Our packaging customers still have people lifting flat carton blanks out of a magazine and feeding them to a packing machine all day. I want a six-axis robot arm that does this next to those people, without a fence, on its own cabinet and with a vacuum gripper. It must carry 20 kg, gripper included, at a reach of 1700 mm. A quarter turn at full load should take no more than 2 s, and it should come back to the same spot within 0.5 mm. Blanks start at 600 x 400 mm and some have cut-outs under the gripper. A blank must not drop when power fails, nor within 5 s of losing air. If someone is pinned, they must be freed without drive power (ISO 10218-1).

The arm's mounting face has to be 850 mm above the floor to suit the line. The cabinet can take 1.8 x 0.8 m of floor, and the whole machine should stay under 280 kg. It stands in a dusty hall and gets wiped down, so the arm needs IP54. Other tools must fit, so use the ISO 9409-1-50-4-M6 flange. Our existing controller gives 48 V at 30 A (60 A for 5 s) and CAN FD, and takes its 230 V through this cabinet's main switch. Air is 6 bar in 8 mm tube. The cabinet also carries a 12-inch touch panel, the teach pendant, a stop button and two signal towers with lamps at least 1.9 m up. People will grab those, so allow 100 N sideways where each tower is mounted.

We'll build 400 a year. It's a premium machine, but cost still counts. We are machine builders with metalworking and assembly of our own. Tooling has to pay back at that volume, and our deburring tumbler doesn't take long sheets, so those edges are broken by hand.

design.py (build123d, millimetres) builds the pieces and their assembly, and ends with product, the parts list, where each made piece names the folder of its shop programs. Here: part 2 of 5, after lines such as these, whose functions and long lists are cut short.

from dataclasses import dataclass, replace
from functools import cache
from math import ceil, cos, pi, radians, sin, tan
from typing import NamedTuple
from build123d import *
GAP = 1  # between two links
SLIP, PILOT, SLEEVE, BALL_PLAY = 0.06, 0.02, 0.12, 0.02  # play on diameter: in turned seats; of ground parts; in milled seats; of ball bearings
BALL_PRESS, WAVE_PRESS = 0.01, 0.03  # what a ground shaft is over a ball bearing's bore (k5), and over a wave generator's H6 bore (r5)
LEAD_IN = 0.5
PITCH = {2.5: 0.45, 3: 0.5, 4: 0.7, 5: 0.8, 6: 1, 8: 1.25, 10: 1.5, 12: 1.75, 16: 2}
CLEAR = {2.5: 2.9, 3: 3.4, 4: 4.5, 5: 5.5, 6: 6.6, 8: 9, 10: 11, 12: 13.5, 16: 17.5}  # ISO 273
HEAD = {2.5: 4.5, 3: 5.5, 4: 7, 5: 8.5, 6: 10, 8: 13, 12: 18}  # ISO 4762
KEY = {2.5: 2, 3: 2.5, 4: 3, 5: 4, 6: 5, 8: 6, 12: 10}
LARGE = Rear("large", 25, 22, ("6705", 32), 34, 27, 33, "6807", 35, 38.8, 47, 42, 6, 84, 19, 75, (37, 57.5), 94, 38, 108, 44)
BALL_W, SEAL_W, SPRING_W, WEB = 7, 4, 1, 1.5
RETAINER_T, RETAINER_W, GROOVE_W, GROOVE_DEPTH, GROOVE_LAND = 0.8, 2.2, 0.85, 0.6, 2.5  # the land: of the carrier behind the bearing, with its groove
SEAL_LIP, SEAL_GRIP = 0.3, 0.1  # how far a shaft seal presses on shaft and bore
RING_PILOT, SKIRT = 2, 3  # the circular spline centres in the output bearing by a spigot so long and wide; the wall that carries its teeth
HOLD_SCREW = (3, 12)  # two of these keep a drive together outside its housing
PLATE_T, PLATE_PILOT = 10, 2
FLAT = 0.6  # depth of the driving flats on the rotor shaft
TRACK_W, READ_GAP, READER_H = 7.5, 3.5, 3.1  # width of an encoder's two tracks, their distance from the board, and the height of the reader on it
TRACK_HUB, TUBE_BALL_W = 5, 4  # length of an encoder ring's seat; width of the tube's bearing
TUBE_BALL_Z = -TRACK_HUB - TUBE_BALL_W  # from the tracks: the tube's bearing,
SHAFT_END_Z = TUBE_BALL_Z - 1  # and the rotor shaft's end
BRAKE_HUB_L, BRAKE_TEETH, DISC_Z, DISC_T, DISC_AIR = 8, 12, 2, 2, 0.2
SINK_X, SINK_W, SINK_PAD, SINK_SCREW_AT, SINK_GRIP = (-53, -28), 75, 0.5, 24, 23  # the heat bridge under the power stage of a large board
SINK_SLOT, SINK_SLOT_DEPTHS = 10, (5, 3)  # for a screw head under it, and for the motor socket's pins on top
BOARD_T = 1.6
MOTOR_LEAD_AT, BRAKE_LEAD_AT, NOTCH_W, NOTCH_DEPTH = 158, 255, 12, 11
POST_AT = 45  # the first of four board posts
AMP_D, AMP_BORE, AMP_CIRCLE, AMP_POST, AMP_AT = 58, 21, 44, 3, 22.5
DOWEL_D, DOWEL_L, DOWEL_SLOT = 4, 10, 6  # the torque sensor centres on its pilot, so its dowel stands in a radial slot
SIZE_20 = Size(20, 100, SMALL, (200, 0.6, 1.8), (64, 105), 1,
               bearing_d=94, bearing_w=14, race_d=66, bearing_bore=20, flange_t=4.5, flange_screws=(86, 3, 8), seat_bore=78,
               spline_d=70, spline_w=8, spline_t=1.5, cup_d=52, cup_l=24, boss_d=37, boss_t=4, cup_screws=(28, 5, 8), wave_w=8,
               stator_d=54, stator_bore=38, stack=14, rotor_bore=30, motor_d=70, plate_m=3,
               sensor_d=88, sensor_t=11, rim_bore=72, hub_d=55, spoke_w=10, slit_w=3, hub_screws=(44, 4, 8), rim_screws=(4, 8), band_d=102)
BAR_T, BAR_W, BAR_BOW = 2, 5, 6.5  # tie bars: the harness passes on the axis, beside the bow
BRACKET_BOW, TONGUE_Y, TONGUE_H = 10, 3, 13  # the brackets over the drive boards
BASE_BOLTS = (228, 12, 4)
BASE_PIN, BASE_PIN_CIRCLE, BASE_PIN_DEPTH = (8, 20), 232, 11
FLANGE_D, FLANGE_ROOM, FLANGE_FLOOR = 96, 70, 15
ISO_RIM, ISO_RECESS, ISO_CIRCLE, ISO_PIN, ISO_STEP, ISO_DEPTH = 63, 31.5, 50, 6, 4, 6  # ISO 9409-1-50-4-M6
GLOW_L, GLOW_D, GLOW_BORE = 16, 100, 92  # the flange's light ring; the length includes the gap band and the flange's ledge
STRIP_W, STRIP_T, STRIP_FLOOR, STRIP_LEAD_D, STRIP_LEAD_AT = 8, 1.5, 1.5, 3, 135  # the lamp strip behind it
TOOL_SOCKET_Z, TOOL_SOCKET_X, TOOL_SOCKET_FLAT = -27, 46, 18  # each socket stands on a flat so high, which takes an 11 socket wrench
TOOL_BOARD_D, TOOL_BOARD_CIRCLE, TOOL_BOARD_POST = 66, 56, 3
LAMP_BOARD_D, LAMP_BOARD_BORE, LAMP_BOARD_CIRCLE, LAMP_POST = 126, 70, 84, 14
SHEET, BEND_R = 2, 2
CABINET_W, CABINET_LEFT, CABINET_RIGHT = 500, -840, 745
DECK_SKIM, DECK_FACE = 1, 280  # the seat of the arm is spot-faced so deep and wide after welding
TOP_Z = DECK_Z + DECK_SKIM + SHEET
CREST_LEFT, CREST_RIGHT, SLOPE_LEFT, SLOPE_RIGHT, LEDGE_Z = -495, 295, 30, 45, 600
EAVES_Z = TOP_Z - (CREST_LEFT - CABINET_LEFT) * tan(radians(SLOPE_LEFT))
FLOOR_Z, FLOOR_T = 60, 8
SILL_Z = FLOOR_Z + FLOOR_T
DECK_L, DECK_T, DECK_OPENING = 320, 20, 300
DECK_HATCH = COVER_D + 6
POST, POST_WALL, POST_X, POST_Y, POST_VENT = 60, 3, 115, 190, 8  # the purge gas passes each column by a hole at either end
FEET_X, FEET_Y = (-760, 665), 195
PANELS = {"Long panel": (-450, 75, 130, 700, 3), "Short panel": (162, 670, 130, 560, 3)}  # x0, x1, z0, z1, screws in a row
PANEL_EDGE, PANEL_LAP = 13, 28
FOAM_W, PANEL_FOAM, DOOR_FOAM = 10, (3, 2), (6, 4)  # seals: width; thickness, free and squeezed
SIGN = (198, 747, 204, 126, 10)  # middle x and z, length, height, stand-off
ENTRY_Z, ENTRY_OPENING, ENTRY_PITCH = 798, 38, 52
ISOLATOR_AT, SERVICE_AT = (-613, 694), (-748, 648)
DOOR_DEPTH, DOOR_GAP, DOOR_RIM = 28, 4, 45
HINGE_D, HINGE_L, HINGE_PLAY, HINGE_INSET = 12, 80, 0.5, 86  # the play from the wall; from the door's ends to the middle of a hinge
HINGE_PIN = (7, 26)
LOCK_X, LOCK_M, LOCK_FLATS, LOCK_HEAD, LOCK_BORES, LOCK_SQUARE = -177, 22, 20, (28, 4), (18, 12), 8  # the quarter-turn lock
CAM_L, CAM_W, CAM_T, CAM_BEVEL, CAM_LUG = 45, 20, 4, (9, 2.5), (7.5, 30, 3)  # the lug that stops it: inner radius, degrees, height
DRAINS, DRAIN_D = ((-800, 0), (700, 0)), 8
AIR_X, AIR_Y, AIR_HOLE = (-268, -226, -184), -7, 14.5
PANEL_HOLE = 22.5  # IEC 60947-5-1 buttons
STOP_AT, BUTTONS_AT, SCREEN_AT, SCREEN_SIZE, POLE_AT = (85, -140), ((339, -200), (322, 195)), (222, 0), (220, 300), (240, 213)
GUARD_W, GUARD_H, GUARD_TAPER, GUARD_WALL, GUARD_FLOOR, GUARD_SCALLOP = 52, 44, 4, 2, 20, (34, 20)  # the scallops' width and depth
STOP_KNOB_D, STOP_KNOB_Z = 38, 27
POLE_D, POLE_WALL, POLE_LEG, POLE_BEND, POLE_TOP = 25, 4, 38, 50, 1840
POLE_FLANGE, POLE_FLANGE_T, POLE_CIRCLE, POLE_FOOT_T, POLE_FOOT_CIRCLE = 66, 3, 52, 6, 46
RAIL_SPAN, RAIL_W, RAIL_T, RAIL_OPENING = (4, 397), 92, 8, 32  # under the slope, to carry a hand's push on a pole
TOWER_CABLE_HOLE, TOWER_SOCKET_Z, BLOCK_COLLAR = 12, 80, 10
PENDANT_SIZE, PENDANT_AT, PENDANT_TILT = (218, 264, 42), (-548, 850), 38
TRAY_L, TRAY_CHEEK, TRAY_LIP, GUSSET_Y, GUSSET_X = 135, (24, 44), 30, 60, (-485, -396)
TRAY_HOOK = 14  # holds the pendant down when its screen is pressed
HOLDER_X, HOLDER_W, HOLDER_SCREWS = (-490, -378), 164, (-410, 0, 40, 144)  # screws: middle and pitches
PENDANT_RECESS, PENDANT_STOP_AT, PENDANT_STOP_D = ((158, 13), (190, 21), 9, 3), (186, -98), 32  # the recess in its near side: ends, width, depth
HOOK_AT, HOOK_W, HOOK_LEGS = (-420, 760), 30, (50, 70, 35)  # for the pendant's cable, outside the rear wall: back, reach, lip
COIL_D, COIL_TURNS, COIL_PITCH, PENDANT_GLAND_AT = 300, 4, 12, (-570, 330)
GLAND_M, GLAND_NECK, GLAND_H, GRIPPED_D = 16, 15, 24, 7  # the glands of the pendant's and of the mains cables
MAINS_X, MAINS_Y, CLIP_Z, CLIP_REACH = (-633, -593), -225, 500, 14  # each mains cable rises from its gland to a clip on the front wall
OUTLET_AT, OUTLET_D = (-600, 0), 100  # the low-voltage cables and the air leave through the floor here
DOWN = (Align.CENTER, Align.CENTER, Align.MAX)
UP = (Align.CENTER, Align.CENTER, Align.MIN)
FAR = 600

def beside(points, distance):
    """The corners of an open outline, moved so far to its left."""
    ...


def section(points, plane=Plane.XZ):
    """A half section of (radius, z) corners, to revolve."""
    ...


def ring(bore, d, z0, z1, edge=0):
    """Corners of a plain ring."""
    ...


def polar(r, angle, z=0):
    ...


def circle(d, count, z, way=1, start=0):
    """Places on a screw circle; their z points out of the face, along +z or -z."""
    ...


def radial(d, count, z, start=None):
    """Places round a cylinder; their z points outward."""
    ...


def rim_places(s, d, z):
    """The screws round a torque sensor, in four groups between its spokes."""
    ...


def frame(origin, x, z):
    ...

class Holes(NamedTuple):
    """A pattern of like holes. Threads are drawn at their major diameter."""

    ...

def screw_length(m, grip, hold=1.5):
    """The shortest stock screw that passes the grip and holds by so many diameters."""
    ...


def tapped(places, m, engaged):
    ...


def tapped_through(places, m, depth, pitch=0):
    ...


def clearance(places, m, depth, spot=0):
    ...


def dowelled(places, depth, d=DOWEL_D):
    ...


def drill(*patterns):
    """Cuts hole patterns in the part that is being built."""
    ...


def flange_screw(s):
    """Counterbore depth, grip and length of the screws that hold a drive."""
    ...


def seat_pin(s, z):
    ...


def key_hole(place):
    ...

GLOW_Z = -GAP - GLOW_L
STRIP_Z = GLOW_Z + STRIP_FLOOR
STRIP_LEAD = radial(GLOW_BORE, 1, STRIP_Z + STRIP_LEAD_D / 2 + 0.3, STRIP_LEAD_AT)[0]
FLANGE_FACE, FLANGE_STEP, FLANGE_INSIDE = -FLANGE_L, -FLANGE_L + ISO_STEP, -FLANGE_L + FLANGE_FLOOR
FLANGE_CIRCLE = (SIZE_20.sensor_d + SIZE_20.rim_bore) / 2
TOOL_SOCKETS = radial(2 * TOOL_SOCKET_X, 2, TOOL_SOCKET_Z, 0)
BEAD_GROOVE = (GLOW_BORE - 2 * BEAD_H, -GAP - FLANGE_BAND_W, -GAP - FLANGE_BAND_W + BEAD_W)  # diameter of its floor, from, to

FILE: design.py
def tool_flange_outline():
    s, seat = SIZE_20, (GLOW_BORE - 0.1) / 2
    return [(0, FLANGE_FACE + ISO_DEPTH), (ISO_RECESS / 2, FLANGE_FACE + ISO_DEPTH), (ISO_RECESS / 2, FLANGE_FACE, LEAD_IN),
            (ISO_RIM / 2, FLANGE_FACE, LEAD_IN), (ISO_RIM / 2, FLANGE_STEP),
            (FLANGE_D / 2, FLANGE_STEP, 1.5), (FLANGE_D / 2, GLOW_Z), (GLOW_D / 2, GLOW_Z, LEAD_IN), (GLOW_D / 2, STRIP_Z), (seat, STRIP_Z),
            (seat, -GAP, LEAD_IN), (s.sensor_d / 2, -GAP, LEAD_IN), (s.sensor_d / 2, -s.sensor_t),
            (FLANGE_ROOM / 2, -s.sensor_t), (FLANGE_ROOM / 2, FLANGE_INSIDE), (0, FLANGE_INSIDE)]


def tool_flange_holes():
    wall = (FLANGE_D - FLANGE_ROOM) / 2
    return [clearance(circle(FLANGE_CIRCLE, 8, FLANGE_STEP, -1, 22.5), 4, -FLANGE_STEP - SIZE_20.sensor_t, 4.5),
            tapped(circle(ISO_CIRCLE, 4, FLANGE_FACE, -1, 45), 6, 8), dowelled(circle(ISO_CIRCLE, 1, FLANGE_FACE, -1), 7, ISO_PIN),
            tapped(circle(TOOL_BOARD_CIRCLE, 2, FLANGE_INSIDE, 1, 90), 3, 5.4),
            Holes([STRIP_LEAD], STRIP_LEAD_D, wall),
            tapped_through(TOOL_SOCKETS, 8, TOOL_SOCKET_X - FLANGE_ROOM / 2 + 0.5, 1)]


def make_tool_flange():
    with BuildPart() as part:
        revolve(section(tool_flange_outline()), Axis.Z)
        floor, z0, z1 = BEAD_GROOVE
        revolve(section(ring(floor, GLOW_D, z0, z1)), Axis.Z, mode=Mode.SUBTRACT)
        with Locations(*TOOL_SOCKETS):
            Box(TOOL_SOCKET_FLAT, FLANGE_D, FLANGE_D / 2, align=UP, mode=Mode.SUBTRACT)
        drill(*tool_flange_holes())
    return part.part


# ================================================================ made parts of a drive
def hold_places(s, z):
    d, _, count = s.flange_screws
    return circle(d, 2, z, -1, 90 + 180 / count)


def hold_depth(s):
    """Of the counterbores for the two screws that keep a drive together."""
    return s.bearing_w + s.flange_t - HOLD_SCREW[1] - 0.6


def carrier_holes(s):
    (d, m, count), thick, grip = s.flange_screws, s.seat_z - s.carrier_z, PLATE_T - PLATE_PILOT
    return [clearance(circle(d, count, s.carrier_z, -1), m, thick), Holes(seat_pin(s, s.carrier_z), DOWEL_D, thick, reamed=True),
            tapped_through(hold_places(s, s.carrier_z), HOLD_SCREW[0], thick),
            tapped(circle(s.plate_circle, 4, s.carrier_end), s.plate_m, screw_length(s.plate_m, grip) - grip)]


def carrier_outline(s):
    r, gear, motor, step = s.rear, s.seat_bore / 2 - 1, s.motor_d / 2, s.gear_z + 6
    flange, ball, seal, wall = (s.bearing_d - SLEEVE) / 2, r.bearing_d / 2, r.seal_d / 2, s.ball_z + BALL_W + GROOVE_LAND
    return [(s.spline_d / 2, s.carrier_z, LEAD_IN), (flange, s.carrier_z),
            (flange, s.seat_z, LEAD_IN), (gear, s.seat_z), (gear, step), (motor, step + gear - motor), (motor, s.carrier_end, LEAD_IN),
            (s.stator_d / 2, s.carrier_end, LEAD_IN), (s.stator_d / 2, s.stack_z), (s.stator_d / 2 - 1.5, s.stack_z), (s.stator_d / 2 - 1.5, wall),
            (ball, wall, 0.3), (ball, s.ball_z),
            (seal - 0.5, s.ball_z), (seal - 0.5, s.ball_z - WEB), (seal, s.ball_z - WEB), (seal, s.gear_z + 1, LEAD_IN), (s.spline_d / 2, s.gear_z + 1)]


def carrier_groove(s):
    """For the retaining ring behind the front bearing: diameter of its floor, from, to."""
    return s.rear.bearing_d + 2 * GROOVE_DEPTH, s.ball_z + BALL_W, s.ball_z + BALL_W + GROOVE_W


def make_carrier(s):
    """Slides over the circular spline, and holds the front ball bearing and the stator in line with it."""
    with BuildPart() as part:
        revolve(section(carrier_outline(s)), Axis.Z)
        revolve(section(ring(0, *carrier_groove(s))), Axis.Z, mode=Mode.SUBTRACT)
        with Locations(Rot(0, 0, MOTOR_LEAD_AT) * Pos(s.plate_circle / 2, 0, s.carrier_end)):
            Box(s.motor_d - s.stator_d, NOTCH_W, NOTCH_DEPTH, align=DOWN, mode=Mode.SUBTRACT)
        drill(*carrier_holes(s))
    return part.part


def shaft_ends(s):
    """Front end, wave generator's shoulder, rear end."""
    return s.gear_z - s.wave_w, s.gear_z - 0.5, s.track_z + SHAFT_END_Z


def shaft_seats(s):
    """Ground in one set-up: diameter, from, to. For the wave generator, the two ball bearings, and the hubs of brake and encoder."""
    r, (front, wave, end) = s.rear, shaft_ends(s)
    return ((r.hub_d + WAVE_PRESS, front, wave), (r.bearing_bore + BALL_PRESS, wave, s.ball_z + BALL_W), (r.bearing_bore + BALL_PRESS, s.plate_z, s.brake_z),
            (r.hub_d - PILOT, s.brake_z, end))


def shaft_outline(s):
    r, (front, wave, end), (cam, ball, _, hub) = s.rear, shaft_ends(s), (d / 2 for d, _, _ in shaft_seats(s))
    bore, rotor, step, collar = r.shaft_bore / 2, (s.rotor_bore - SLIP) / 2, r.bearing_bore / 2 + 1.5, s.rotor_bore / 2 + 1.5
    return [(bore, front), (cam, front, LEAD_IN), (cam, wave), (ball, wave, LEAD_IN), (ball, s.ball_z + BALL_W), (step, s.ball_z + BALL_W),
            (step, s.stack_z - 3), (collar, s.stack_z - 3), (collar, s.stack_z),
            (rotor, s.stack_z), (rotor, s.stack_z + s.stack, LEAD_IN), (step, s.stack_z + s.stack), (step, s.plate_z), (ball, s.plate_z),
            (ball, s.brake_z, LEAD_IN), (hub, s.brake_z), (hub, end, LEAD_IN), (bore, end)]


def shaft_groove(s):
    """For the retaining ring ahead of the front bearing: diameter of its floor, from, to."""
    return s.rear.bearing_bore - 2 * GROOVE_DEPTH, s.ball_z - GROOVE_W, s.ball_z


def shaft_flats(s):
    front, wave, end = shaft_ends(s)
    return (front, wave - 0.5), (s.brake_z + 0.5, end)


def make_shaft(s):
    """Hollow rotor shaft, with driving flats for the wave generator and for brake and encoder."""
    with BuildPart() as part:
        revolve(section(shaft_outline(s)), Axis.Z)
        floor, z0, z1 = shaft_groove(s)
        revolve(section(ring(floor, s.rotor_bore, z0, z1)), Axis.Z, mode=Mode.SUBTRACT)
        for z0, z1 in shaft_flats(s):
            with Locations((s.rear.hub_d / 2 - FLAT, 0, z0)):
                Box(2, s.rear.hub_d, z1 - z0, align=(Align.MIN, Align.CENTER, Align.MIN), mode=Mode.SUBTRACT)
    return part.part


def brake_screw(r):
    """Thread, counterbore depth and length."""
    m = 4 if r is LARGE else 3
    return m, m + 0.5, screw_length(m, r.brake_w - m - 0.5, 1.3)


def rear_plate_outline(s):
    r, pilot, lip = s.rear, (s.stator_d - SLIP) / 2, s.plate_z + BALL_W + SPRING_W
    return [(r.bearing_d / 2, s.plate_z, LEAD_IN), (pilot, s.plate_z, LEAD_IN), (pilot, s.carrier_end), (s.motor_d / 2, s.carrier_end),
            (s.motor_d / 2, s.brake_z, LEAD_IN),
            (r.bearing_d / 2 - 2.5, s.brake_z), (r.bearing_d / 2 - 2.5, lip), (r.bearing_d / 2, lip)]


def post_places(r, z):
    """Under a large board, the heat bridge stands for two of the four posts."""
    corners = circle(r.post_circle, 4, z, 1, POST_AT)
    return corners[::3] if r is LARGE else corners


def sink_screws(z):
    return [Pos(polar(LARGE.post_circle / 2, 180 + side * SINK_SCREW_AT, z)) for side in (-1, 1)]


def rear_plate_holes(s):
    return [clearance(circle(s.plate_circle, 4, s.brake_z), s.plate_m, PLATE_T - PLATE_PILOT),
            tapped_through(circle(s.rear.brake_circle, 3, s.brake_z), brake_screw(s.rear)[0], PLATE_T),
            tapped_through(post_places(s.rear, s.brake_z) + sink_screws(s.brake_z) * (s.rear is LARGE), 3, PLATE_T)]


def make_rear_plate(s):
    with BuildPart() as part:
        revolve(section(rear_plate_outline(s)), Axis.Z)
        drill(*rear_plate_holes(s))
    return part.part


SINK_H = LARGE.post_h - SINK_PAD
SINK_BAYS = ((LARGE.brake_d / 2 + 1, LARGE.brake_w + 1), ((LARGE.track_d[1] + TRACK_W) / 2 + 1.5, SINK_H))  # radius and height: for the brake, for the encoder


def sink_holes():
    return [clearance(sink_screws(SINK_H), 3, SINK_H, SINK_H - SINK_GRIP), tapped(circle(LARGE.post_circle, 4, SINK_H, 1, POST_AT)[1:3], 3, 5)]


def make_heat_bridge():
    """Takes the power stage's heat from the board to the rear plate; z = 0 is its foot."""
    with BuildPart() as part:
        with Locations((sum(SINK_X) / 2, 0)):
            Box(SINK_X[1] - SINK_X[0], SINK_W, SINK_H, align=UP)
        for r, height in SINK_BAYS:
            Cylinder(r, height, align=UP, mode=Mode.SUBTRACT)
        for z, depth in zip((0, SINK_H), SINK_SLOT_DEPTHS):
            with Locations((0, 0, z)):
                Box(FAR, SINK_SLOT, 2 * depth, mode=Mode.SUBTRACT)
        drill(*sink_holes())
    return part.part


def make_thermal_pad():
    with BuildPart() as part:
        with BuildSketch():
            with Locations((sum(SINK_X) / 2, 0)):
                Rectangle(SINK_X[1] - SINK_X[0], SINK_W)
            Circle(SINK_BAYS[1][0], mode=Mode.SUBTRACT)
            with Locations((SINK_X[0] + 2, 0)):
                Rectangle(FAR, SINK_SLOT, align=(Align.MIN, Align.CENTER), mode=Mode.SUBTRACT)
            with Locations(*board_holes(LARGE.post_circle, 4, POST_AT)[1:3]):
                Circle(CLEAR[3] / 2, mode=Mode.SUBTRACT)
        extrude(amount=SINK_PAD)
    return part.part


PILOT_END = 4  # of a torque sensor, in the output bearing


def tube_seats(s):
    """Ground in one set-up: diameter, from, to. The front journal, the waist with the seal's track, and the rear journal."""
    journal, rear = s.rear.tube_d - PILOT, s.track_z + TUBE_BALL_Z
    return (journal, PILOT_END + 0.5, s.cup_z), (s.rear.tube_waist, s.cup_z, rear), (journal, rear, s.board_z + BOARD_T + 2)


def cable_tube_outline(s):
    """Its shoulders stop on the output bearing and under the rear ball bearing."""
    (_, front, _), _, (_, rear, end) = tube_seats(s)
    bore, (journal, waist, _) = s.rear.tube_bore / 2, (d / 2 for d, _, _ in tube_seats(s))
    return [(bore, front, 0.3), (journal, front, 0.3), (journal, s.cup_z), (waist, s.cup_z), (waist, rear, 0.1), (journal, rear), (journal, end, 0.3),
            (bore, end, 0.3)]


def tube_seal_z(s):
    return shaft_ends(s)[0] - SEAL_W - 0.5


def make_cable_tube(s):
    """Turns with the output: it brings the output's angle back to the board and shields the harness. The seal runs on a hardened, ground track."""
    with BuildPart() as part:
        revolve(section(cable_tube_outline(s)), Axis.Z)
    return part.part


def spoke_root(s):
    """The turned corner between hub and spokes."""
    return s.hub_d / 2, -GAP


def sensor_outline(s):
    r, rim, pilot = s.rear, (s.sensor_d - SLEEVE) / 2, (s.bearing_bore - SLIP) / 2
    return [(r.tube_bore / 2, s.hub_face, 1), (s.rim_bore / 2, s.hub_face), (s.rim_bore / 2, -s.sensor_t), (rim, -s.sensor_t, LEAD_IN), (rim, -GAP),
            spoke_root(s), (s.hub_d / 2, 1),
            (pilot, 1), (pilot, PILOT_END, 0.3), (r.tube_bore / 2, PILOT_END, 0.4)]


def window_corner(s):
    return 5.5 if s.rear is LARGE else 3.2


def sensor_windows(s):
    """The four windows between the spokes."""
    with BuildSketch() as sketch:
        Circle(s.rim_bore / 2 - 0.5)
        Circle(s.hub_d / 2 + 0.5, mode=Mode.SUBTRACT)
        with PolarLocations(0, 2, 0, 180):
            Rectangle(s.sensor_d, s.spoke_w, mode=Mode.SUBTRACT)
        fillet(sketch.vertices(), window_corner(s))
    return sketch.sketch


def slit(s):
    """Radius of the middle, and length, of the slit in each spoke."""
    return (s.rim_bore + s.hub_d) / 4, (s.rim_bore - s.hub_d) / 2 - 2


def hub_screw(s):
    m = s.hub_screws[1]
    grip = 1 - s.hub_face - m - 0.5
    return m + 0.5, grip, screw_length(m, grip, 1.2)


def hub_pin(s, z):
    return circle(s.hub_screws[0], 1, z, -1, AMP_AT + 90)


def sensor_holes(s):
    (d, m, count), (rim_m, rim_n), thick = s.hub_screws, s.rim_screws, 1 - s.hub_face
    if s is SIZE_20:
        rim = tapped_through(circle(FLANGE_CIRCLE, rim_n, -s.sensor_t, -1, 22.5), rim_m, s.sensor_t - GAP)
    else:
        rim = tapped_through(rim_places(s, s.sensor_d, s.rim_z), rim_m, (s.sensor_d - s.rim_bore) / 2 + 1.5)
    return [clearance(circle(d, count, s.hub_face, -1), m, thick, hub_screw(s)[0]), tapped_through(circle(AMP_CIRCLE, 2, s.hub_face, -1, AMP_AT), 3, thick), rim]


def sensor_slot(s):
    """In the face that lies on the output bearing: outline and depth."""
    with BuildSketch() as sketch, PolarLocations(s.hub_screws[0] / 2, 1, AMP_AT + 90):
        SlotOverall(DOWEL_SLOT, DOWEL_D)
    return sketch.face(), DOWEL_L / 2 + 0.5


def sensor_key(s):
    return key_hole(radial(s.sensor_d - SLEEVE, 1, s.rim_z, 0)[0])


def make_sensor(s):
    """Torque sensor: hub, four slit spokes and rim."""
    with BuildPart() as part:
        revolve(section(sensor_outline(s)), Axis.Z)
        if s.root_r:
            r, z = spoke_root(s)
            fillet(part.edges().filter_by(GeomType.CIRCLE).sort_by_distance((r, 0, z))[0], s.root_r)
        extrude(sensor_windows(s), -s.sensor_t, mode=Mode.SUBTRACT)
        with BuildSketch(), PolarLocations(slit(s)[0], 4):
            SlotOverall(slit(s)[1], s.slit_w)
        extrude(amount=-s.sensor_t, mode=Mode.SUBTRACT)
        slot, depth = sensor_slot(s)
        extrude(Pos(0, 0, 1) * slot, -depth, mode=Mode.SUBTRACT)
        drill(*sensor_holes(s), *[sensor_key(s)] * (s is not SIZE_20))
    return part.part


def make_tie_bar(span, bow=BAR_BOW):
    """The harness is tied to its bow, on the joint's axis."""
    with BuildPart() as part:
        with BuildSketch():
            with BuildLine():
                FilletPolyline((-span / 2, 0), (-span / 5, bow), (span / 5, bow), (span / 2, 0), radius=12)
            trace(line_width=BAR_W)
            with GridLocations(span, 1, 2, 1):
                Circle(4.5)
                Circle(CLEAR[3] / 2, mode=Mode.SUBTRACT)
        extrude(amount=BAR_T)
    return part.part


def make_tie_bracket(r):
    """A tie bar with a tongue bent up beside the axis."""
    with BuildPart() as part:
        add(make_tie_bar(r.post_circle, BRACKET_BOW))
        extrude(Plane.YZ * folded([(BRACKET_BOW, 0), (TONGUE_Y, 0), (TONGUE_Y, TONGUE_H)], BAR_T, BAR_T, -1), BAR_W / 2, both=True)
    return part.part


def board_holes(d, count, start):
    return [polar(d / 2, start + 360 * k / count) for k in range(count)]


def make_board(d, bore, holes, flat=None):
    """A bare round board; a flat lets the harness pass."""
    with BuildPart() as part:
        with BuildSketch():
            Circle(d / 2)
            if flat:
                with Locations((flat, 0)):
                    Rectangle(d, d, align=(Align.MIN, Align.CENTER), mode=Mode.SUBTRACT)
            if bore:
                Circle(bore / 2, mode=Mode.SUBTRACT)
            with Locations(*holes):
                Circle(1.6, mode=Mode.SUBTRACT)
        extrude(amount=BOARD_T)
    return part.part


def drive_board(r):
    return r.board_d, r.tube_d + 2, board_holes(r.post_circle, 4, POST_AT), r.board_flat


def drive_sockets(r):
    """Power in and out, motor, brake, bus in and out, torque sensor; on the large board also the light ring and the fused outlet for the wrist."""
    brake = tuple(polar(r.board_d / 2 - 6, BRAKE_LEAD_AT - 3))[:2]
    if r is LARGE:
        return {"J1": (34, -9), "J2": (6, -40), "J3": (-39, 0), "J4": brake, "J5": (34, 10), "J6": (6, -29), "J7": (5, 41), "J8": (-14, 39), "J9": (24, -25)}
    return {"J1": (23, -7), "J2": (8, -28), "J3": (-22, 0), "J4": brake, "J5": (23, 8), "J6": (9, -19), "J7": (5, 30)}


AMP_BOARD = (AMP_D, AMP_BORE, board_holes(AMP_CIRCLE, 2, 0))
LAMP_BOARD = (LAMP_BOARD_D, LAMP_BOARD_BORE, board_holes(LAMP_BOARD_CIRCLE, 3, 0))
TOOL_BOARD = (TOOL_BOARD_D, 0, board_holes(TOOL_BOARD_CIRCLE, 2, 90))


# ================================================================ bought parts of a drive
def make_turned(*outline, holes=()):
    """A round bought part, from its half section and its holes."""
    with BuildPart() as part:
        revolve(section(list(outline)), Axis.Z)
        drill(*holes)
    return part.part


def make_hub(r, *outline):
    """A bought part whose bore has the rotor shaft's flat."""
    z0, z1 = outline[0][1], outline[-1][1]
    with BuildPart() as part:
        revolve(section(list(outline)), Axis.Z)
        with Locations((r.hub_d / 2 - FLAT + 0.01, 0, z0 + 0.6)):
            Box(FLAT + 0.5, 2 * (r.hub_d * FLAT) ** 0.5, z1 - z0 - 1.2, align=(Align.MIN, Align.CENTER, Align.MIN))
    return part.part


def roller_track(s, play):
    """The diamond of the crossed rollers, between the two rings."""
    z, half, r = s.ring_front + s.bearing_w / 2, s.bearing_w / 6 + play, s.race_d / 2
    return [(r + 10 * play, z - half + 9 * play), (r + half, z), (r + 10 * play, z + half - 9 * play)]


def make_outer_ring(s):
    (d, m, count), r, out = s.flange_screws, s.race_d / 2 + 0.5, (s.bearing_d - SLEEVE) / 2
    pilot, floor = s.spline_d / 2 + RING_PILOT, s.ring_back - RING_PILOT
    return make_turned((r, s.ring_front), *roller_track(s, 0.05), (r, floor), (pilot, floor), (pilot, s.ring_back, 0.3), (out, s.ring_back, LEAD_IN),
                       (out, s.ring_front, LEAD_IN),
                       holes=[clearance(circle(d, count, s.ring_front, -1), m, s.bearing_w, flange_screw(s)[0]),
                              clearance(hold_places(s, s.ring_front), HOLD_SCREW[0], s.bearing_w, hold_depth(s))])


def cup_screw(s):
    return screw_length(s.cup_screws[1], s.boss_t, 1)


def inner_ring_holes(s):
    (d, m, count), (cup_d, cup_m, cup_n), (_, grip, length) = s.hub_screws, s.cup_screws, hub_screw(s)
    return [tapped(circle(d, count, 1, -1), m, length - grip), tapped(circle(cup_d, cup_n, s.cup_z), cup_m, cup_screw(s) - s.boss_t),
            dowelled(hub_pin(s, 1), DOWEL_L / 2)]


def make_inner_ring(s):
    """Centres the torque sensor, the cable tube and the flexspline."""
    r, pilot, tube, boss, rim = s.race_d / 2, s.bearing_bore / 2, s.rear.tube_d / 2, s.boss_d / 2, s.cup_z + RING_PILOT
    return make_turned((pilot, 1, LEAD_IN), (r, 1), *roller_track(s, 0), (r, s.cup_z), (boss + 3, s.cup_z), (boss + 3, rim), (boss, rim, 0.3), (boss, s.cup_z),
                       (tube, s.cup_z, 0.1), (tube, PILOT_END + 0.3), (pilot, PILOT_END + 0.3), holes=inner_ring_holes(s))

def make_flexspline(s):
    # The cup is oval and meshes with the circular spline; both are drawn round and without teeth
    (d, m, count), r, boss, bore, wall, web = s.cup_screws, s.cup_d / 2, (s.boss_d - PILOT) / 2, s.rear.tube_d / 2 + 1, 0.8, s.cup_z + 2.5
    teeth, end = s.gear_z - s.spline_w, s.gear_z - 0.5
    return make_turned((bore, s.cup_z), (boss, s.cup_z), (boss, web), (r, web, 1.2), (r, teeth), (r + 0.6, teeth), (r + 0.6, end, 0.4), (r - wall, end, LEAD_IN),
                       (r - wall, web + wall, 0.8),
                       (boss, web + wall), (boss, s.cup_z + s.boss_t), (bore, s.cup_z + s.boss_t),
                       holes=[clearance(circle(d, count, s.cup_z + s.boss_t), m, s.boss_t)])


def make_circular_spline(s):
    """Its flange lies between the output bearing and the motor carrier, so the two splines are set together before the wave generator goes in."""
    (d, m, count), teeth, r, flange = s.flange_screws, s.cup_d / 2 + 0.8, (s.spline_d - PILOT) / 2, (s.bearing_d - SLEEVE) / 2
    front, nose = s.gear_z - s.spline_w, s.ring_back - RING_PILOT + 0.3
    return make_turned((r, nose), (r + RING_PILOT, nose, 0.3), (r + RING_PILOT, s.ring_back), (flange, s.ring_back), (flange, s.carrier_z), (r, s.carrier_z),
                       (r, s.gear_z, LEAD_IN), (teeth, s.gear_z, 0.3), (teeth, front, LEAD_IN), (r - SKIRT, front), (r - SKIRT, s.ring_back - 0.5), (r, s.ring_back - 0.5),
                       holes=[clearance(circle(d, count, s.ring_back, -1), m, s.spline_t), clearance(hold_places(s, s.ring_back), HOLD_SCREW[0], s.spline_t),
                              Holes(seat_pin(s, s.ring_back), DOWEL_D + 0.2, s.spline_t)])


def make_wave_generator(s):
    """The cam with its thin ball bearing; its nose takes the tube's seal."""
    # Oval, drawn round
    (front, back, _), bore, seat, r = shaft_ends(s), s.rear.hub_d / 2, s.rear.nose_bore / 2, s.cup_d / 2 - 1
    race, nose = (r * 0.8, r * 0.94), tube_seal_z(s)
    return make_hub(s.rear, (bore, front), (seat, front), (seat, nose), (seat + 2.5, nose), (seat + 2.5, front), (race[0], front), (race[0], front + 1),
                    (race[1], front + 1), (race[1], front), (r, front, 0.8), (r, back, 0.3),
                    (race[1], back), (race[1], back - 1), (race[0], back - 1), (race[0], back), (bore, back, 0.3))


def make_stator(s):
    z0, z1, e, r, bore = s.stack_z, s.stack_z + s.stack, s.rear.end_turns, (s.stator_d - SLIP) / 2, s.stator_bore / 2
    return make_turned((bore, z0), (bore + 1, z0), (bore + 1, z0 - e + 0.5, 1), (r - 2, z0 - e + 0.5, 1), (r - 2, z0), (r, z0, 0.3), (r, z1), (r - 2, z1),
                       (r - 2, z1 + e, 1), (bore + 1, z1 + e, 1), (bore + 1, z1), (bore, z1))


def make_rotor(s):
    return make_turned(*ring(s.rotor_bore, s.stator_bore - 1.2, s.stack_z, s.stack_z + s.stack, 0.3))


def make_ball_ring(r, outer):
    # The row of balls is drawn as a ridge of the inner ring
    race, back = r.bearing_race / 2 + 0.05 * outer, (r.bearing_d - BALL_PLAY if outer else r.bearing_bore) / 2
    return make_turned((back, 0, 0.3), (race, 0), (race, 1.5), (race + 2, BALL_W / 2), (race, BALL_W - 1.5), (race, BALL_W), (back, BALL_W, 0.3))


def make_tube_ball_ring(r, outer):
    # The row of balls is drawn as a ridge of the inner ring
    race, back = r.tube_d / 2 + 0.9 + 0.05 * outer, (r.tube_bearing[1] - BALL_PLAY if outer else r.tube_d) / 2
    return make_turned((back, 0, 0.1), (race, 0), (race, 1), (race + 1, TUBE_BALL_W / 2), (race, TUBE_BALL_W - 1), (race, TUBE_BALL_W), (back, TUBE_BALL_W, 0.1))


def make_seal(bore, d):
    return make_turned((d / 2 + SEAL_GRIP, 0, 0.3), (d / 2 + SEAL_GRIP, SEAL_W, 0.3), (bore / 2 + 0.5, SEAL_W), (bore / 2 - SEAL_LIP, 1), (bore / 2 + 0.5, 0),
                       (bore / 2 + 1.2, 0), (bore / 2 + 1.2, 2.5), (d / 2 - 1, 2.5), (d / 2 - 1, 0))


def make_retainer(bore):
    # Two turns of flat wire, without lugs; drawn as a closed ring
    return make_turned(*ring(bore, bore + 2 * RETAINER_W, 0, RETAINER_T))


def make_wave_spring(r):
    # 2.5 high when free; drawn plain, at its fitted height
    return make_turned(*ring(r.bearing_d - 4.5, r.bearing_d - 0.4, 0, SPRING_W))


def brake_disc_r(r):
    return r.brake_circle / 2 - brake_screw(r)[0]


def make_brake_magnet(r):
    """Counter plate, armature, springs and coil in one body, round the disc."""
    # Drawn released
    (m, spot, _), bore, slot, out = brake_screw(r), r.hub_d / 2 + 3.5, brake_disc_r(r) + 0.5, r.brake_d / 2
    z0, z1 = DISC_Z - DISC_AIR, DISC_Z + DISC_T + DISC_AIR
    return make_turned((bore, 0), (out, 0), (out, r.brake_w, LEAD_IN), (bore, r.brake_w), (bore, z1), (slot, z1), (slot, z0), (bore, z0),
                       holes=[clearance(circle(r.brake_circle, 3, r.brake_w), m, r.brake_w, spot)])


def brake_spline(r, play=0):
    with BuildSketch() as sketch:
        Circle(r.hub_d / 2 + 2 + play)
        with PolarLocations(r.hub_d / 2 + 2, BRAKE_TEETH):
            Rectangle(2 + 2 * play, 3 + 2 * play)
    return sketch.sketch


def make_brake_hub(r):
    with BuildPart() as part:
        add(make_hub(r, (r.hub_d / 2, 0, 0.3), (r.hub_d, 0), (r.hub_d, BRAKE_HUB_L), (r.hub_d / 2, BRAKE_HUB_L)))
        extrude(brake_spline(r), BRAKE_HUB_L, mode=Mode.INTERSECT)
    return part.part


def make_brake_disc(r):
    """Floats on the hub's spline, so the armature presses it against the counter plate and both its faces brake."""
    with BuildPart() as part:
        with BuildSketch(Plane.XY.offset(DISC_Z)):
            Circle(brake_disc_r(r))
            add(brake_spline(r, 0.03), mode=Mode.SUBTRACT)
        extrude(amount=DISC_T)
    return part.part


def track_screws(r):
    """The set screws of the output's and of the motor's ring: thread, length, and the radius and z at which the tip bears."""
    return (2.5, 6, (r.tube_d - PILOT) / 2, -TRACK_HUB / 2 - 0.2), (3, 4, r.hub_d / 2 - FLAT, SHAFT_END_Z - TRACK_HUB / 2)


def track_hole(r, n):
    (m, _, tip, z), out = track_screws(r)[n], r.hub_d / 2 + 4 if n else (r.track_d[0] + TRACK_W) / 2
    return tapped_through(radial(2 * out, 1, z, 0), m, out - tip)


def make_motor_track(r):
    """Magnetic ring on a steel cup, which also takes the tube's bearing; z = 0 is the face that the board reads."""
    bore, boss, ball, inner, outer = r.hub_d / 2, r.hub_d / 2 + 4, r.tube_bearing[1] / 2, (r.track_d[1] - TRACK_W) / 2, (r.track_d[1] + TRACK_W) / 2
    foot, floor = SHAFT_END_Z - TRACK_HUB, -TRACK_HUB - 0.5
    return make_turned((bore, foot, 0.3), (boss, foot), (boss, floor - 2), (outer, floor - 2), (outer, 0), (inner, 0), (inner, floor), (ball, floor, 0.3),
                       (ball, SHAFT_END_Z + 0.5), (ball - 1, SHAFT_END_Z + 0.5), (ball - 1, SHAFT_END_Z), (bore, SHAFT_END_Z),
                       holes=[track_hole(r, 1), clearance(radial(2 * outer, 1, track_screws(r)[0][3], 0), 2.5, TRACK_W + 0.5)])


def make_output_track(r):
    """Magnetic ring on a steel hub, which stops on the inner ring of the tube's bearing; its set screw is reached through the motor's ring."""
    bore, outer = r.tube_d / 2, (r.track_d[0] + TRACK_W) / 2
    return make_turned((bore, -TRACK_HUB, 0.1), (bore + 0.8, -TRACK_HUB), (bore + 0.8, 0.4 - TRACK_HUB), (outer, 0.4 - TRACK_HUB), (outer, 0), (bore, 0),
                       holes=[track_hole(r, 0)])


def make_gauge():
    """Half-bridge foil gauge with two grids at 45 degrees, under its cover coat."""
    with BuildPart() as part:
        Box(6, 3, 0.8, align=UP)
    return part.part


# ================================================================ standard parts
def make_screw(kind, m, length):
    """ISO 4762 cap, ISO 7380 button and ISO 10642 countersunk screws, and pan-head screws for plastics."""
    r = m / 2
    if kind == "ISO4762":
        top, head = m, [(r, 0), (HEAD[m] / 2, 0), (HEAD[m] / 2, m, m / 10)]
    elif kind == "ISO7380":
        rim = {3: 2.85, 4: 3.8, 5: 4.75, 6: 5.25}[m]
        top, head = 0.55 * m, [(r, 0), (rim, 0), (rim, 0.08 * m), (0.85 * rim, 0.28 * m), (0.62 * rim, 0.47 * m), (0.4 * rim + 0.4, 0.55 * m)]
    elif kind == "ISO10642":
        top, head = 0, [(r, -0.62 * m), (1.12 * m, 0)]
    else:
        top, head = 2.4, [(r, 0), (2.75, 0), (2.75, 2.4, 0.9)]
    with BuildPart() as part:
        revolve(section([(0, -length), (r, -length, m / 10), *head, (0, top)]), Axis.Z)
        if m in KEY:
            with BuildSketch(Plane.XY.offset(top)):
                RegularPolygon(KEY[m] * (0.5 if kind == "ISO4762" else 0.4), 6, major_radius=False)
            extrude(amount=-m * (0.5 if kind == "ISO4762" else 0.35), mode=Mode.SUBTRACT)
    return part.part


def make_set_screw(m, length):
    return make_turned((0, -length), (m / 2, -length, 0.12 * m), (m / 2, 0), (m / 4, 0), (m / 4, -m / 2), (0, -m / 2))


def make_nut(flats, bore, height):
    with BuildPart() as part:
        with BuildSketch():
            RegularPolygon(flats / 2, 6, major_radius=False)
            Circle(bore / 2, mode=Mode.SUBTRACT)
        extrude(amount=height)
    return part.part


def post_hole(m, length):
    return Holes([Pos(0, 0, length)], m, min(length - 2, 3 * m), min(length - 2, 3 * m), pitch=PITCH[m])


def make_post(m, length, stud):
    """Hexagon standoff with a stud below and a tapped hole above."""
    with BuildPart() as part:
        with BuildSketch():
            RegularPolygon({3: 2.75, 5: 4, 6: 5}[m], 6, major_radius=False)
        extrude(amount=length)
        Cylinder(m / 2, stud, align=DOWN)
        drill(post_hole(m, length))
    return part.part


def make_dowel(d, length):
    return make_turned(*ring(0, d, 0, length, d / 10))


# ================================================================ pedestal
HALF_W = CABINET_W / 2
LEDGE_X = CREST_RIGHT + (TOP_Z - LEDGE_Z) / tan(radians(SLOPE_RIGHT))
ROOF = [(CABINET_LEFT, EAVES_Z), (CREST_LEFT, TOP_Z), (CREST_RIGHT, TOP_Z), (LEDGE_X, LEDGE_Z), (CABINET_RIGHT, LEDGE_Z), (CABINET_RIGHT, SILL_Z)]
SLOPE = Pos(CREST_LEFT, 0, TOP_Z) * Rot(0, -SLOPE_LEFT, 0)
FRONT = frame((0, -HALF_W, 0), (1, 0, 0), (0, -1, 0))  # x and y on it are the product's x and z
END = frame((CABINET_LEFT, 0, 0), (0, -1, 0), (-1, 0, 0))
TRAY = Pos(PENDANT_AT[0], 0, PENDANT_AT[1]) * Rot(0, -PENDANT_TILT, 0)
CLINCH_HOLE, STANDOFF_HOLE, GLAND_HOLE = 6.4, 7.15, GLAND_M + 0.5


def on_slope(at):
    return SLOPE * Pos(-at[0], at[1])


def folded(points, thickness, radius, side):
    """The section of a bent strip: points are the corners of its face, and the metal lies on that side (1: left)."""
    corners, back = beside(points, 0), beside(points, side * thickness)
    with BuildSketch() as sketch:
        Polygon(*((corners + back[::-1])[::side]), align=None)
        for k in range(1, len(corners) - 1):
            outside = (corners[k] - corners[k - 1]).cross(corners[k + 1] - corners[k]).Z * side > 0
            for corner, r in ((corners[k], radius + thickness * outside), (back[k], radius + thickness * (not outside))):
                fillet(sketch.vertices().sort_by_distance(corner)[0], r)
    return sketch.sketch


def pole_screws(d=POLE_CIRCLE):
    return circle(d, 3, 0, 1, 180)


def grid(x, y, dx, dy):
    return [(x + i * dx / 2, y + j * dy / 2) for i in (-1, 1) for j in (-1, 1)]


def make_roof():
    """One strip over both slopes, the top, the ledge and the far end."""
    round_holes = [(Pos(0, 0, TOP_Z), DECK_OPENING), *[(Pos(x, AIR_Y, TOP_Z), AIR_HOLE) for x in AIR_X],
                   *[(on_slope(at), PANEL_HOLE) for at in (STOP_AT, *BUTTONS_AT)]]
    round_holes += [(Pos(*p, TOP_Z), CLINCH_HOLE) for p in grid(*HOLDER_SCREWS)]
    for side in (-1, 1):
        foot = on_slope((POLE_AT[0], side * POLE_AT[1]))
        round_holes += [(foot, POLE_D - 2 * POLE_WALL), *[(foot * p, CLEAR[6]) for p in pole_screws(POLE_FOOT_CIRCLE)]]
    with BuildPart() as part:
        extrude(Plane.XZ * folded(ROOF, SHEET, BEND_R, -1), HALF_W, both=True)
        drill(*[Holes([place], d, SHEET) for place, d in round_holes])
        with BuildSketch(Plane(on_slope(SCREEN_AT))):
            RectangleRounded(SCREEN_SIZE[0] - 18, SCREEN_SIZE[1] - 18, 2)
        extrude(amount=-SHEET, mode=Mode.SUBTRACT)
    return part.part


def panel_screws(panel):
    x0, x1, z0, z1, row = panel
    xs = [x0 + PANEL_EDGE + k * (x1 - x0 - 2 * PANEL_EDGE) / (row - 1) for k in range(row)]
    return [(x, z) for x in xs for z in (z0 + PANEL_EDGE, z1 - PANEL_EDGE)] + [(x, (z0 + z1) / 2) for x in (xs[0], xs[-1])]


SIGN_SCREWS = grid(SIGN[0], SIGN[1], SIGN[2] - 18, SIGN[3] - 18)
ENTRY_SCREWS = grid(0, ENTRY_Z, ENTRY_PITCH, ENTRY_PITCH)


PANEL_SCREWS = [p for panel in PANELS.values() for p in panel_screws(panel)]


def make_wall(front):
    """A side wall, flat: x and y are the product's x and z. The front one has the openings."""
    with BuildPart() as part:
        with BuildSketch() as sketch:
            Polygon(*ROOF[::-1], (CABINET_LEFT, SILL_Z), align=None)
            for corner, r in zip(ROOF[1:5], (BEND_R + SHEET, BEND_R + SHEET, BEND_R, BEND_R + SHEET)):
                fillet(sketch.vertices().sort_by_distance(Vector(corner))[0], r)
            add(folded([(2 * ROOF[0][0] - ROOF[1][0], 2 * ROOF[0][1] - ROOF[1][1]), *ROOF[1:]], SHEET, BEND_R, -1), mode=Mode.SUBTRACT)
            if front:
                for x0, x1, z0, z1, _ in PANELS.values():
                    with Locations(((x0 + x1) / 2, (z0 + z1) / 2)):
                        RectangleRounded(x1 - x0 - 2 * PANEL_LAP, z1 - z0 - 2 * PANEL_LAP, 15, mode=Mode.SUBTRACT)
                with Locations((0, ENTRY_Z)):
                    RectangleRounded(ENTRY_OPENING, ENTRY_OPENING, 4, mode=Mode.SUBTRACT)
                for places, d in ((PANEL_SCREWS, STANDOFF_HOLE), (SIGN_SCREWS, CLINCH_HOLE), (ENTRY_SCREWS, CLEAR[5]), ([ISOLATOR_AT, SERVICE_AT], PANEL_HOLE)):
                    with Locations(*places):
                        Circle(d / 2, mode=Mode.SUBTRACT)
            else:
                with Locations(PENDANT_GLAND_AT):
                    Circle(GLAND_HOLE / 2, mode=Mode.SUBTRACT)
        extrude(amount=-SHEET)
    return part.part


def make_plate(x0, x1, y0, y1, thickness, corner, holes):
    """A flat plate with round holes: (places, diameter)."""
    with BuildPart() as part:
        with BuildSketch():
            with Locations(((x0 + x1) / 2, (y0 + y1) / 2)):
                RectangleRounded(x1 - x0, y1 - y0, corner)
            for places, d in holes:
                with Locations(*places):
                    Circle(d / 2, mode=Mode.SUBTRACT)
        extrude(amount=thickness)
    return part.part


def make_panel(panel):
    return make_plate(*panel[:4], SHEET, 10, [(panel_screws(panel), CLEAR[5])])


def make_foam_frame(middle, width, height, thickness):
    """Foam strip round an opening, as it is before it is squeezed; the sizes are those of its inner edge."""
    with BuildPart() as part:
        with BuildSketch(), Locations(middle):
            Rectangle(width + 2 * FOAM_W, height + 2 * FOAM_W)
            Rectangle(width, height, mode=Mode.SUBTRACT)
        extrude(amount=thickness)
    return part.part


def make_panel_gasket(panel):
    x0, x1, z0, z1, _ = panel
    return make_foam_frame(((x0 + x1) / 2, (z0 + z1) / 2), x1 - x0 - 2 * PANEL_LAP, z1 - z0 - 2 * PANEL_LAP, PANEL_FOAM[0])


def make_sign():
    x, z, length, height, _ = SIGN
    return make_plate(x - length / 2, x + length / 2, z - height / 2, z + height / 2, SHEET, 3, [(SIGN_SCREWS, CLEAR[5])])


FEET = [(x, y) for x in FEET_X for y in (-FEET_Y, FEET_Y)]
COLUMNS = grid(0, 0, 2 * POST_X, 2 * POST_Y)


def make_floor():
    return make_plate(CABINET_LEFT - 4, CABINET_RIGHT + 4, -HALF_W - 4, HALF_W + 4, FLOOR_T, 3,
                      [(FEET, CLEAR[16]), ([OUTLET_AT], OUTLET_D), (COLUMNS, POST_VENT), ([(x, MAINS_Y) for x in MAINS_X], GLAND_HOLE),
                       (DRAINS, DRAIN_D)])


def deck_holes():
    (d, m, count), z = BASE_BOLTS, DECK_T - DECK_SKIM
    return [tapped_through(circle(d, count, z, 1, 45), m, z), Holes(circle(BASE_PIN_CIRCLE, 2, z), BASE_PIN[0], z, reamed=True)]


def deck_vents():
    return Holes([Pos(x, y, DECK_T) for x, y in COLUMNS], POST_VENT, DECK_T)


def make_deck_blank():
    with BuildPart() as part:
        Box(DECK_L, CABINET_W - 2 * SHEET, DECK_T, align=UP)
        Cylinder(DECK_HATCH / 2, DECK_T, align=UP, mode=Mode.SUBTRACT)
    return part.part


def make_deck():
    with BuildPart() as part:
        add(make_deck_blank())
        with Locations((0, 0, DECK_T)):
            Cylinder(DECK_FACE / 2, DECK_SKIM, align=DOWN, mode=Mode.SUBTRACT)
        drill(deck_vents(), *deck_holes())
    return part.part


DECK_UNDER = TOP_Z - SHEET - DECK_T
POST_L = DECK_UNDER - SILL_Z


def make_column():
    with BuildPart() as part:
        with BuildSketch():
            RectangleRounded(POST, POST, 2 * POST_WALL)
            RectangleRounded(POST - 2 * POST_WALL, POST - 2 * POST_WALL, POST_WALL, mode=Mode.SUBTRACT)
        extrude(amount=POST_L)
    return part.part


DOOR_Z = (SILL_Z + 2, round(EAVES_Z) + 2)
DOOR_MIDDLE = sum(DOOR_Z) / 2
END_H = round(EAVES_Z - 2.4, 1) - SILL_Z
END_MIDDLE, END_OPENING = (0, SILL_Z + END_H / 2), (CABINET_W - 2 * DOOR_RIM, END_H - 2 * DOOR_RIM)
DOOR_FACE = DOOR_DEPTH + DOOR_GAP
GUTTER_H = DOOR_FACE - SHEET - DOOR_FOAM[1]
GUTTER = tuple(v + 2 * SHEET for v in END_OPENING)  # inside


def make_end_frame():
    """Closes the left end round its opening; x is the product's -y, y its z."""
    with BuildPart() as part:
        with BuildSketch():
            with Locations(END_MIDDLE):
                Rectangle(CABINET_W - 2 * SHEET, END_H)
                RectangleRounded(*END_OPENING, 20, mode=Mode.SUBTRACT)
        extrude(amount=-SHEET)
    return part.part


def make_gutter():
    """Half of the collar round the end opening: what runs off the roof flows round it, and the door's foam seals on its edge."""
    x, y = GUTTER[0] / 2, GUTTER[1] / 2
    with BuildPart() as part:
        extrude(folded([(-x, 0), (-x, y), (x, y), (x, 0)], SHEET, BEND_R, 1), GUTTER_H, dir=(0, 0, 1))
    return part.part


def make_door():
    """A tray with four flanges; its face lies at z = 0, the flanges below."""
    (z0, z1), relief = DOOR_Z, BEND_R + SHEET + 0.5
    with BuildPart() as part:
        across = folded([(-HALF_W, -DOOR_DEPTH), (-HALF_W, 0), (HALF_W, 0), (HALF_W, -DOOR_DEPTH)], SHEET, BEND_R, -1)
        extrude(Plane.XZ.offset(-(z0 + z1) / 2) * across, (z1 - z0) / 2 - relief, both=True)
        upright = folded([(z0, -DOOR_DEPTH), (z0, 0), (z1, 0), (z1, -DOOR_DEPTH)], SHEET, BEND_R, -1)
        extrude(Plane.YZ * upright, HALF_W - relief, both=True)
        extrude(Pos(LOCK_X, DOOR_MIDDLE) * lock_outline(0.5, 0.2), -SHEET, mode=Mode.SUBTRACT)
    return part.part


def lock_outline(play=0, flats_play=0):
    """The neck of a quarter-turn lock, or its standard cut-out of 22.5 with four flats."""
    with BuildSketch() as sketch:
        Circle((LOCK_M + play) / 2)
        Rectangle(LOCK_FLATS + flats_play, LOCK_FLATS + flats_play, mode=Mode.INTERSECT)
    return sketch.sketch


HINGE_AXIS = (HALF_W + HINGE_D / 2 + HINGE_PLAY, DOOR_GAP / 2)  # x and z at the end opening
HINGES = [END * frame((HINGE_AXIS[0], y, HINGE_AXIS[1]), (1, 0, 0), (0, 1, 0)) for y in (DOOR_Z[0] + HINGE_INSET, DOOR_Z[1] - HINGE_INSET)]


def make_hinge_half(side):
    """Weld-on hinge with a drop-shaped section: the lower half (side -1) has the pin, and its nose lies on the wall; that of the upper one on the door."""
    r, half, (pin_d, pin_l) = HINGE_D / 2, HINGE_L / 2, HINGE_PIN
    with BuildPart() as part:
        revolve(section([(0, 0), (r, 0, 0.3), (r, side * (half - 5)), (r - 1.5, side * (half - 1.5)), (r - 4, side * half), (0, side * half)]), Axis.Z)
        with BuildSketch():
            Polygon(*[(x, -side * y) for x, y in ((0, 0), (0, r - 0.5), (-r - HINGE_PLAY, r + 2), (-r - HINGE_PLAY, DOOR_GAP / 2))][::-side], align=None)
        extrude(amount=half - 6, dir=(0, 0, side))
        if side < 0:
            revolve(section([(0, 0), (pin_d / 2, 0), (pin_d / 2, pin_l, 1), (0, pin_l)]), Axis.Z)
        else:
            Cylinder(pin_d / 2 + 0.05, pin_l + 1, align=UP, mode=Mode.SUBTRACT)
    return part.part


LOCK = END * Pos(LOCK_X, DOOR_MIDDLE, DOOR_FACE)
LOCK_GRIP, LOCK_SEAT = DOOR_FACE + SHEET, -8  # from the door's face to the cam, and to the seat of the insert's head


def lug_sector(start, sweep, height, play=0):
    """Of the ring at the lock's inner end."""
    outline = section(ring(2 * (CAM_LUG[0] - play), CAM_W - 1 + 20 * play, -LOCK_GRIP, height - LOCK_GRIP))
    return Rot(0, 0, start) * Solid.revolve(outline.face(), sweep, Axis.Z)


def make_lock_housing():
    """A recess in its end leaves the cam's lug a quarter turn."""
    (d, h), (head, shank), (_, lug, high) = LOCK_HEAD, LOCK_BORES, CAM_LUG
    with BuildPart() as part:
        extrude(lock_outline(), 0.2 - LOCK_GRIP)
        revolve(section([(0, 0), (d / 2, 0), (d / 2, h, 2), (0, h)]), Axis.Z)
        drill(Holes([Pos(0, 0, h)], shank + 0.1, LOCK_GRIP + h, spot=(head + 0.1, h - LOCK_SEAT)))
        add(lug_sector(-90 - lug / 2, 90 + lug, high + 0.3, 0.2), mode=Mode.SUBTRACT)
    return part.part


def cam_thread():
    return tapped([Pos(0, 0, 0.2 - LOCK_GRIP - CAM_T) * Rot(180, 0, 0)], 6, 8)


def make_lock_insert():
    """Turned by a double-bit key, as the cabinet holds 230 V."""
    (head, shank), top = LOCK_BORES, LOCK_HEAD[1]
    with BuildPart() as part:
        revolve(section([(0, -LOCK_GRIP), (shank / 2, -LOCK_GRIP), (shank / 2, LOCK_SEAT), (head / 2, LOCK_SEAT), (head / 2, LOCK_SEAT + 4), (2.5, LOCK_SEAT + 4),
                         (2.5, top, 0.5), (0, top)]), Axis.Z)
        with Locations((0, 0, LOCK_SEAT)):
            Box(head - 5, 2, top - LOCK_SEAT - 2, align=UP)
        with Locations((0, 0, -LOCK_GRIP)):
            Box(LOCK_SQUARE, LOCK_SQUARE, CAM_T - 0.2, align=DOWN)
        drill(cam_thread())
    return part.part


def make_lock_cam():
    """Its bevel rides up behind the end frame and draws the door onto its foam."""
    (run, drop), (_, lug, high) = CAM_BEVEL, CAM_LUG
    with BuildPart() as part:
        with BuildSketch(Plane.XY.offset(-LOCK_GRIP)):
            with Locations((CAM_W / 4 - CAM_L / 2, 0)):
                SlotOverall(CAM_L + CAM_W / 2, CAM_W)
            Rectangle(LOCK_SQUARE + 0.1, LOCK_SQUARE + 0.1, mode=Mode.SUBTRACT)
        extrude(amount=-CAM_T)
        with BuildSketch(Plane.YZ.offset(-CAM_W)):
            Polygon((-CAM_W / 2, -LOCK_GRIP - drop), (run - CAM_W / 2, -LOCK_GRIP), (-CAM_W / 2, -LOCK_GRIP), align=None)
        extrude(amount=-CAM_L, mode=Mode.SUBTRACT)
        add(lug_sector(-lug / 2, lug, high))
    return part.part


def make_door_gasket():
    return make_foam_frame(END_MIDDLE, *(v + SHEET - FOAM_W for v in GUTTER), DOOR_FOAM[0])


def make_hook():
    """z points out of the wall, and y = 0 is the ledge that the cable lies on."""
    back, reach, lip = HOOK_LEGS
    with BuildPart() as part:
        extrude(Plane.YZ * folded([(back, 0), (-SHEET, 0), (-SHEET, reach), (lip, reach)], SHEET, BEND_R, -1), HOOK_W / 2, both=True)
    return part.part


POLE_KNEE = POLE_LEG + POLE_BEND * tan(radians(SLOPE_LEFT / 2))
POLE_RISE = round(POLE_TOP - (on_slope(POLE_AT) * Pos(0, 0, POLE_FOOT_T + POLE_KNEE)).position.Z)
POLE_HEAD = Pos(0, 0, POLE_KNEE) * Rot(0, SLOPE_LEFT, 0) * Pos(0, 0, POLE_RISE)


def make_pole():
    """Leaves the slope squarely and bends upright."""
    with BuildPart() as part:
        with BuildLine() as path:
            FilletPolyline((0, 0, 0), (0, 0, POLE_KNEE), POLE_HEAD.position, radius=POLE_BEND)
        with BuildSketch():
            Circle(POLE_D / 2)
            Circle(POLE_D / 2 - POLE_WALL, mode=Mode.SUBTRACT)
        sweep(path=path.line)
    return part.part


def make_pole_flange():
    return make_turned(*ring(TOWER_CABLE_HOLE, POLE_FLANGE, 0, POLE_FLANGE_T),
                       holes=[clearance([p * Pos(0, 0, POLE_FLANGE_T) for p in pole_screws()], 4, POLE_FLANGE_T)])


def make_pole_foot():
    return make_turned(*ring(POLE_D - 2 * POLE_WALL, POLE_FLANGE, 0, POLE_FOOT_T),
                       holes=[clearance([p * Pos(0, 0, POLE_FOOT_T) for p in pole_screws(POLE_FOOT_CIRCLE)], 6, POLE_FOOT_T)])


def rail_threads(side):
    return tapped_through([Pos(-POLE_AT[0], side * POLE_AT[1], RAIL_T) * p for p in pole_screws(POLE_FOOT_CIRCLE)], 6, RAIL_T)


def make_rail(side):
    """Welded into the corner of slope and wall; the pole is screwed to it."""
    edges = sorted((side * (HALF_W - SHEET), side * (HALF_W - SHEET - RAIL_W)))
    buttons = [(-x, y) for x, y in BUTTONS_AT if y * side > 0]
    with BuildPart() as part:
        add(make_plate(-RAIL_SPAN[1], -RAIL_SPAN[0], *edges, RAIL_T, 3, [(buttons, RAIL_OPENING), ([(-POLE_AT[0], side * POLE_AT[1])], TOWER_CABLE_HOLE)]))
        drill(rail_threads(side))
    return part.part


def make_holder_plate():
    return make_plate(*HOLDER_X, -HOLDER_W / 2, HOLDER_W / 2, SHEET, 8, [(grid(*HOLDER_SCREWS), CLEAR[5])])


TRAY_HALF = PENDANT_SIZE[1] / 2 + 1 + SHEET


def make_tray():
    """The pendant lies on z = 0 between two cheeks, under the hook of the lip at x = 0."""
    start = BEND_R + 0.5
    with BuildPart() as part:
        cheeks = folded([(-TRAY_HALF, TRAY_CHEEK[1]), (-TRAY_HALF, -SHEET), (TRAY_HALF, -SHEET), (TRAY_HALF, TRAY_CHEEK[1])], SHEET, BEND_R, 1)
        extrude(Plane.YZ.offset(start) * cheeks, TRAY_L - start, dir=(1, 0, 0))
        with BuildSketch(Plane.XZ):
            Polygon((start, TRAY_CHEEK[0]), (TRAY_L, TRAY_CHEEK[1]), (start, TRAY_CHEEK[1]), align=None)
        extrude(amount=TRAY_HALF, both=True, mode=Mode.SUBTRACT)
        lip = folded([(TRAY_HOOK, TRAY_LIP), (-SHEET, TRAY_LIP), (-SHEET, -SHEET), (TRAY_L, -SHEET)], SHEET, BEND_R, 1)
        extrude(Plane.XZ * lip, TRAY_HALF - BEND_R - SHEET - 0.5, both=True)
    return part.part


def make_gusset():
    """Flat: x and y are the product's x and z."""
    under, tilt = (TRAY * Pos(TRAY_L - 5, 0, -SHEET)).position, tan(radians(PENDANT_TILT))
    (heel, toe), foot = GUSSET_X, TOP_Z + SHEET
    with BuildPart() as part:
        with BuildSketch():
            Polygon((heel, foot), (toe, foot), (toe, foot + 4), (under.X, under.Z), (heel, under.Z - (under.X - heel) * tilt), align=None)
        extrude(amount=SHEET / 2, both=True)
    return part.part


# ---------------------------------------------------------------- bought for the pedestal; a panel's face is z = 0
def make_pendant():
    length, width, depth = PENDANT_SIZE
    with BuildPart() as part:
        with BuildSketch(Plane.XZ) as side:
            Polygon((0, 0), (length - 75, 0), (length - 30, depth - 30), (length, depth - 22), (length, depth - 8), (0, depth - 16), align=None)
            fillet(side.vertices(), 5)
        extrude(amount=width / 2, both=True)
        with BuildSketch(), Locations((length / 2, 0)):
            RectangleRounded(length, width, 30)
        extrude(amount=depth, mode=Mode.INTERSECT)
        start, end, recess_w, recess_depth = PENDANT_RECESS
        with BuildSketch(Plane.XZ.offset(width / 2)):
            SlotCenterPoint((Vector(start) + Vector(end)) / 2, end, recess_w)
        extrude(amount=-recess_depth, mode=Mode.SUBTRACT)
    return part.part


PENDANT_FACE = Pos(0, 0, PENDANT_SIZE[2] - 16) * Rot(0, -2.102, 0)


def make_glass(length, width):
    return make_plate(-length / 2, length / 2, -width / 2, width / 2, 0.8, 2, [])


def make_mushroom(d):
    return make_turned((0, 0), (d / 3, 0), (d / 3, 8), (d / 2, 10), (d / 2, 16, 1), (d / 3, 21), (0, 23))


def make_head(d, height, thread=22):
    """The front of a panel device, with its threaded neck."""
    return make_turned((0, -14), (thread / 2, -14), (thread / 2, 0), (d / 2, 0), (d / 2, height, 1), (d / 2 - 3, height), (d / 2 - 3, height - 1),
                       (0, height - 1))


def make_contact_block(length, width, depth):
    """The rear of a panel device; it screws onto the neck and clamps the sheet."""
    with BuildPart() as part:
        with Locations((0, 0, -SHEET)):
            Cylinder(14.5, BLOCK_COLLAR, align=DOWN)
        with Locations((0, 0, -SHEET - BLOCK_COLLAR)):
            Box(length, width, depth, align=DOWN)
        Cylinder(11, 15, align=DOWN, mode=Mode.SUBTRACT)
    return part.part


def make_stop_guard():
    """Two cheeks shield the knob; the scallops between them let the hand reach it."""
    inside, (width, depth) = GUARD_W - 2 * (GUARD_H * tan(radians(GUARD_TAPER)) + GUARD_WALL), GUARD_SCALLOP
    with BuildPart() as part:
        with BuildSketch():
            RectangleRounded(GUARD_W, GUARD_W, 6)
        extrude(amount=GUARD_H, taper=GUARD_TAPER)
        with BuildSketch(Plane.XY.offset(GUARD_FLOOR)):
            RectangleRounded(inside, inside, 4)
            Circle(STOP_KNOB_D / 3 + 1, mode=Mode.SUBTRACT)
        extrude(amount=GUARD_H, mode=Mode.SUBTRACT)
        with Locations((0, 0, STOP_KNOB_Z)):
            Cylinder(STOP_KNOB_D / 2, GUARD_H, align=UP, mode=Mode.SUBTRACT)
        with BuildSketch(Plane.YZ), Locations((0, GUARD_H)):
            SlotOverall(2 * depth, width, rotation=90)
        extrude(amount=GUARD_W, both=True, mode=Mode.SUBTRACT)
        Cylinder(11, 14, align=DOWN)
    return part.part


def make_isolator_plate():
    with BuildPart() as part:
        with BuildSketch():
            RectangleRounded(68, 68, 4)
        extrude(amount=12)
        Cylinder(11, 14, align=DOWN)
    return part.part
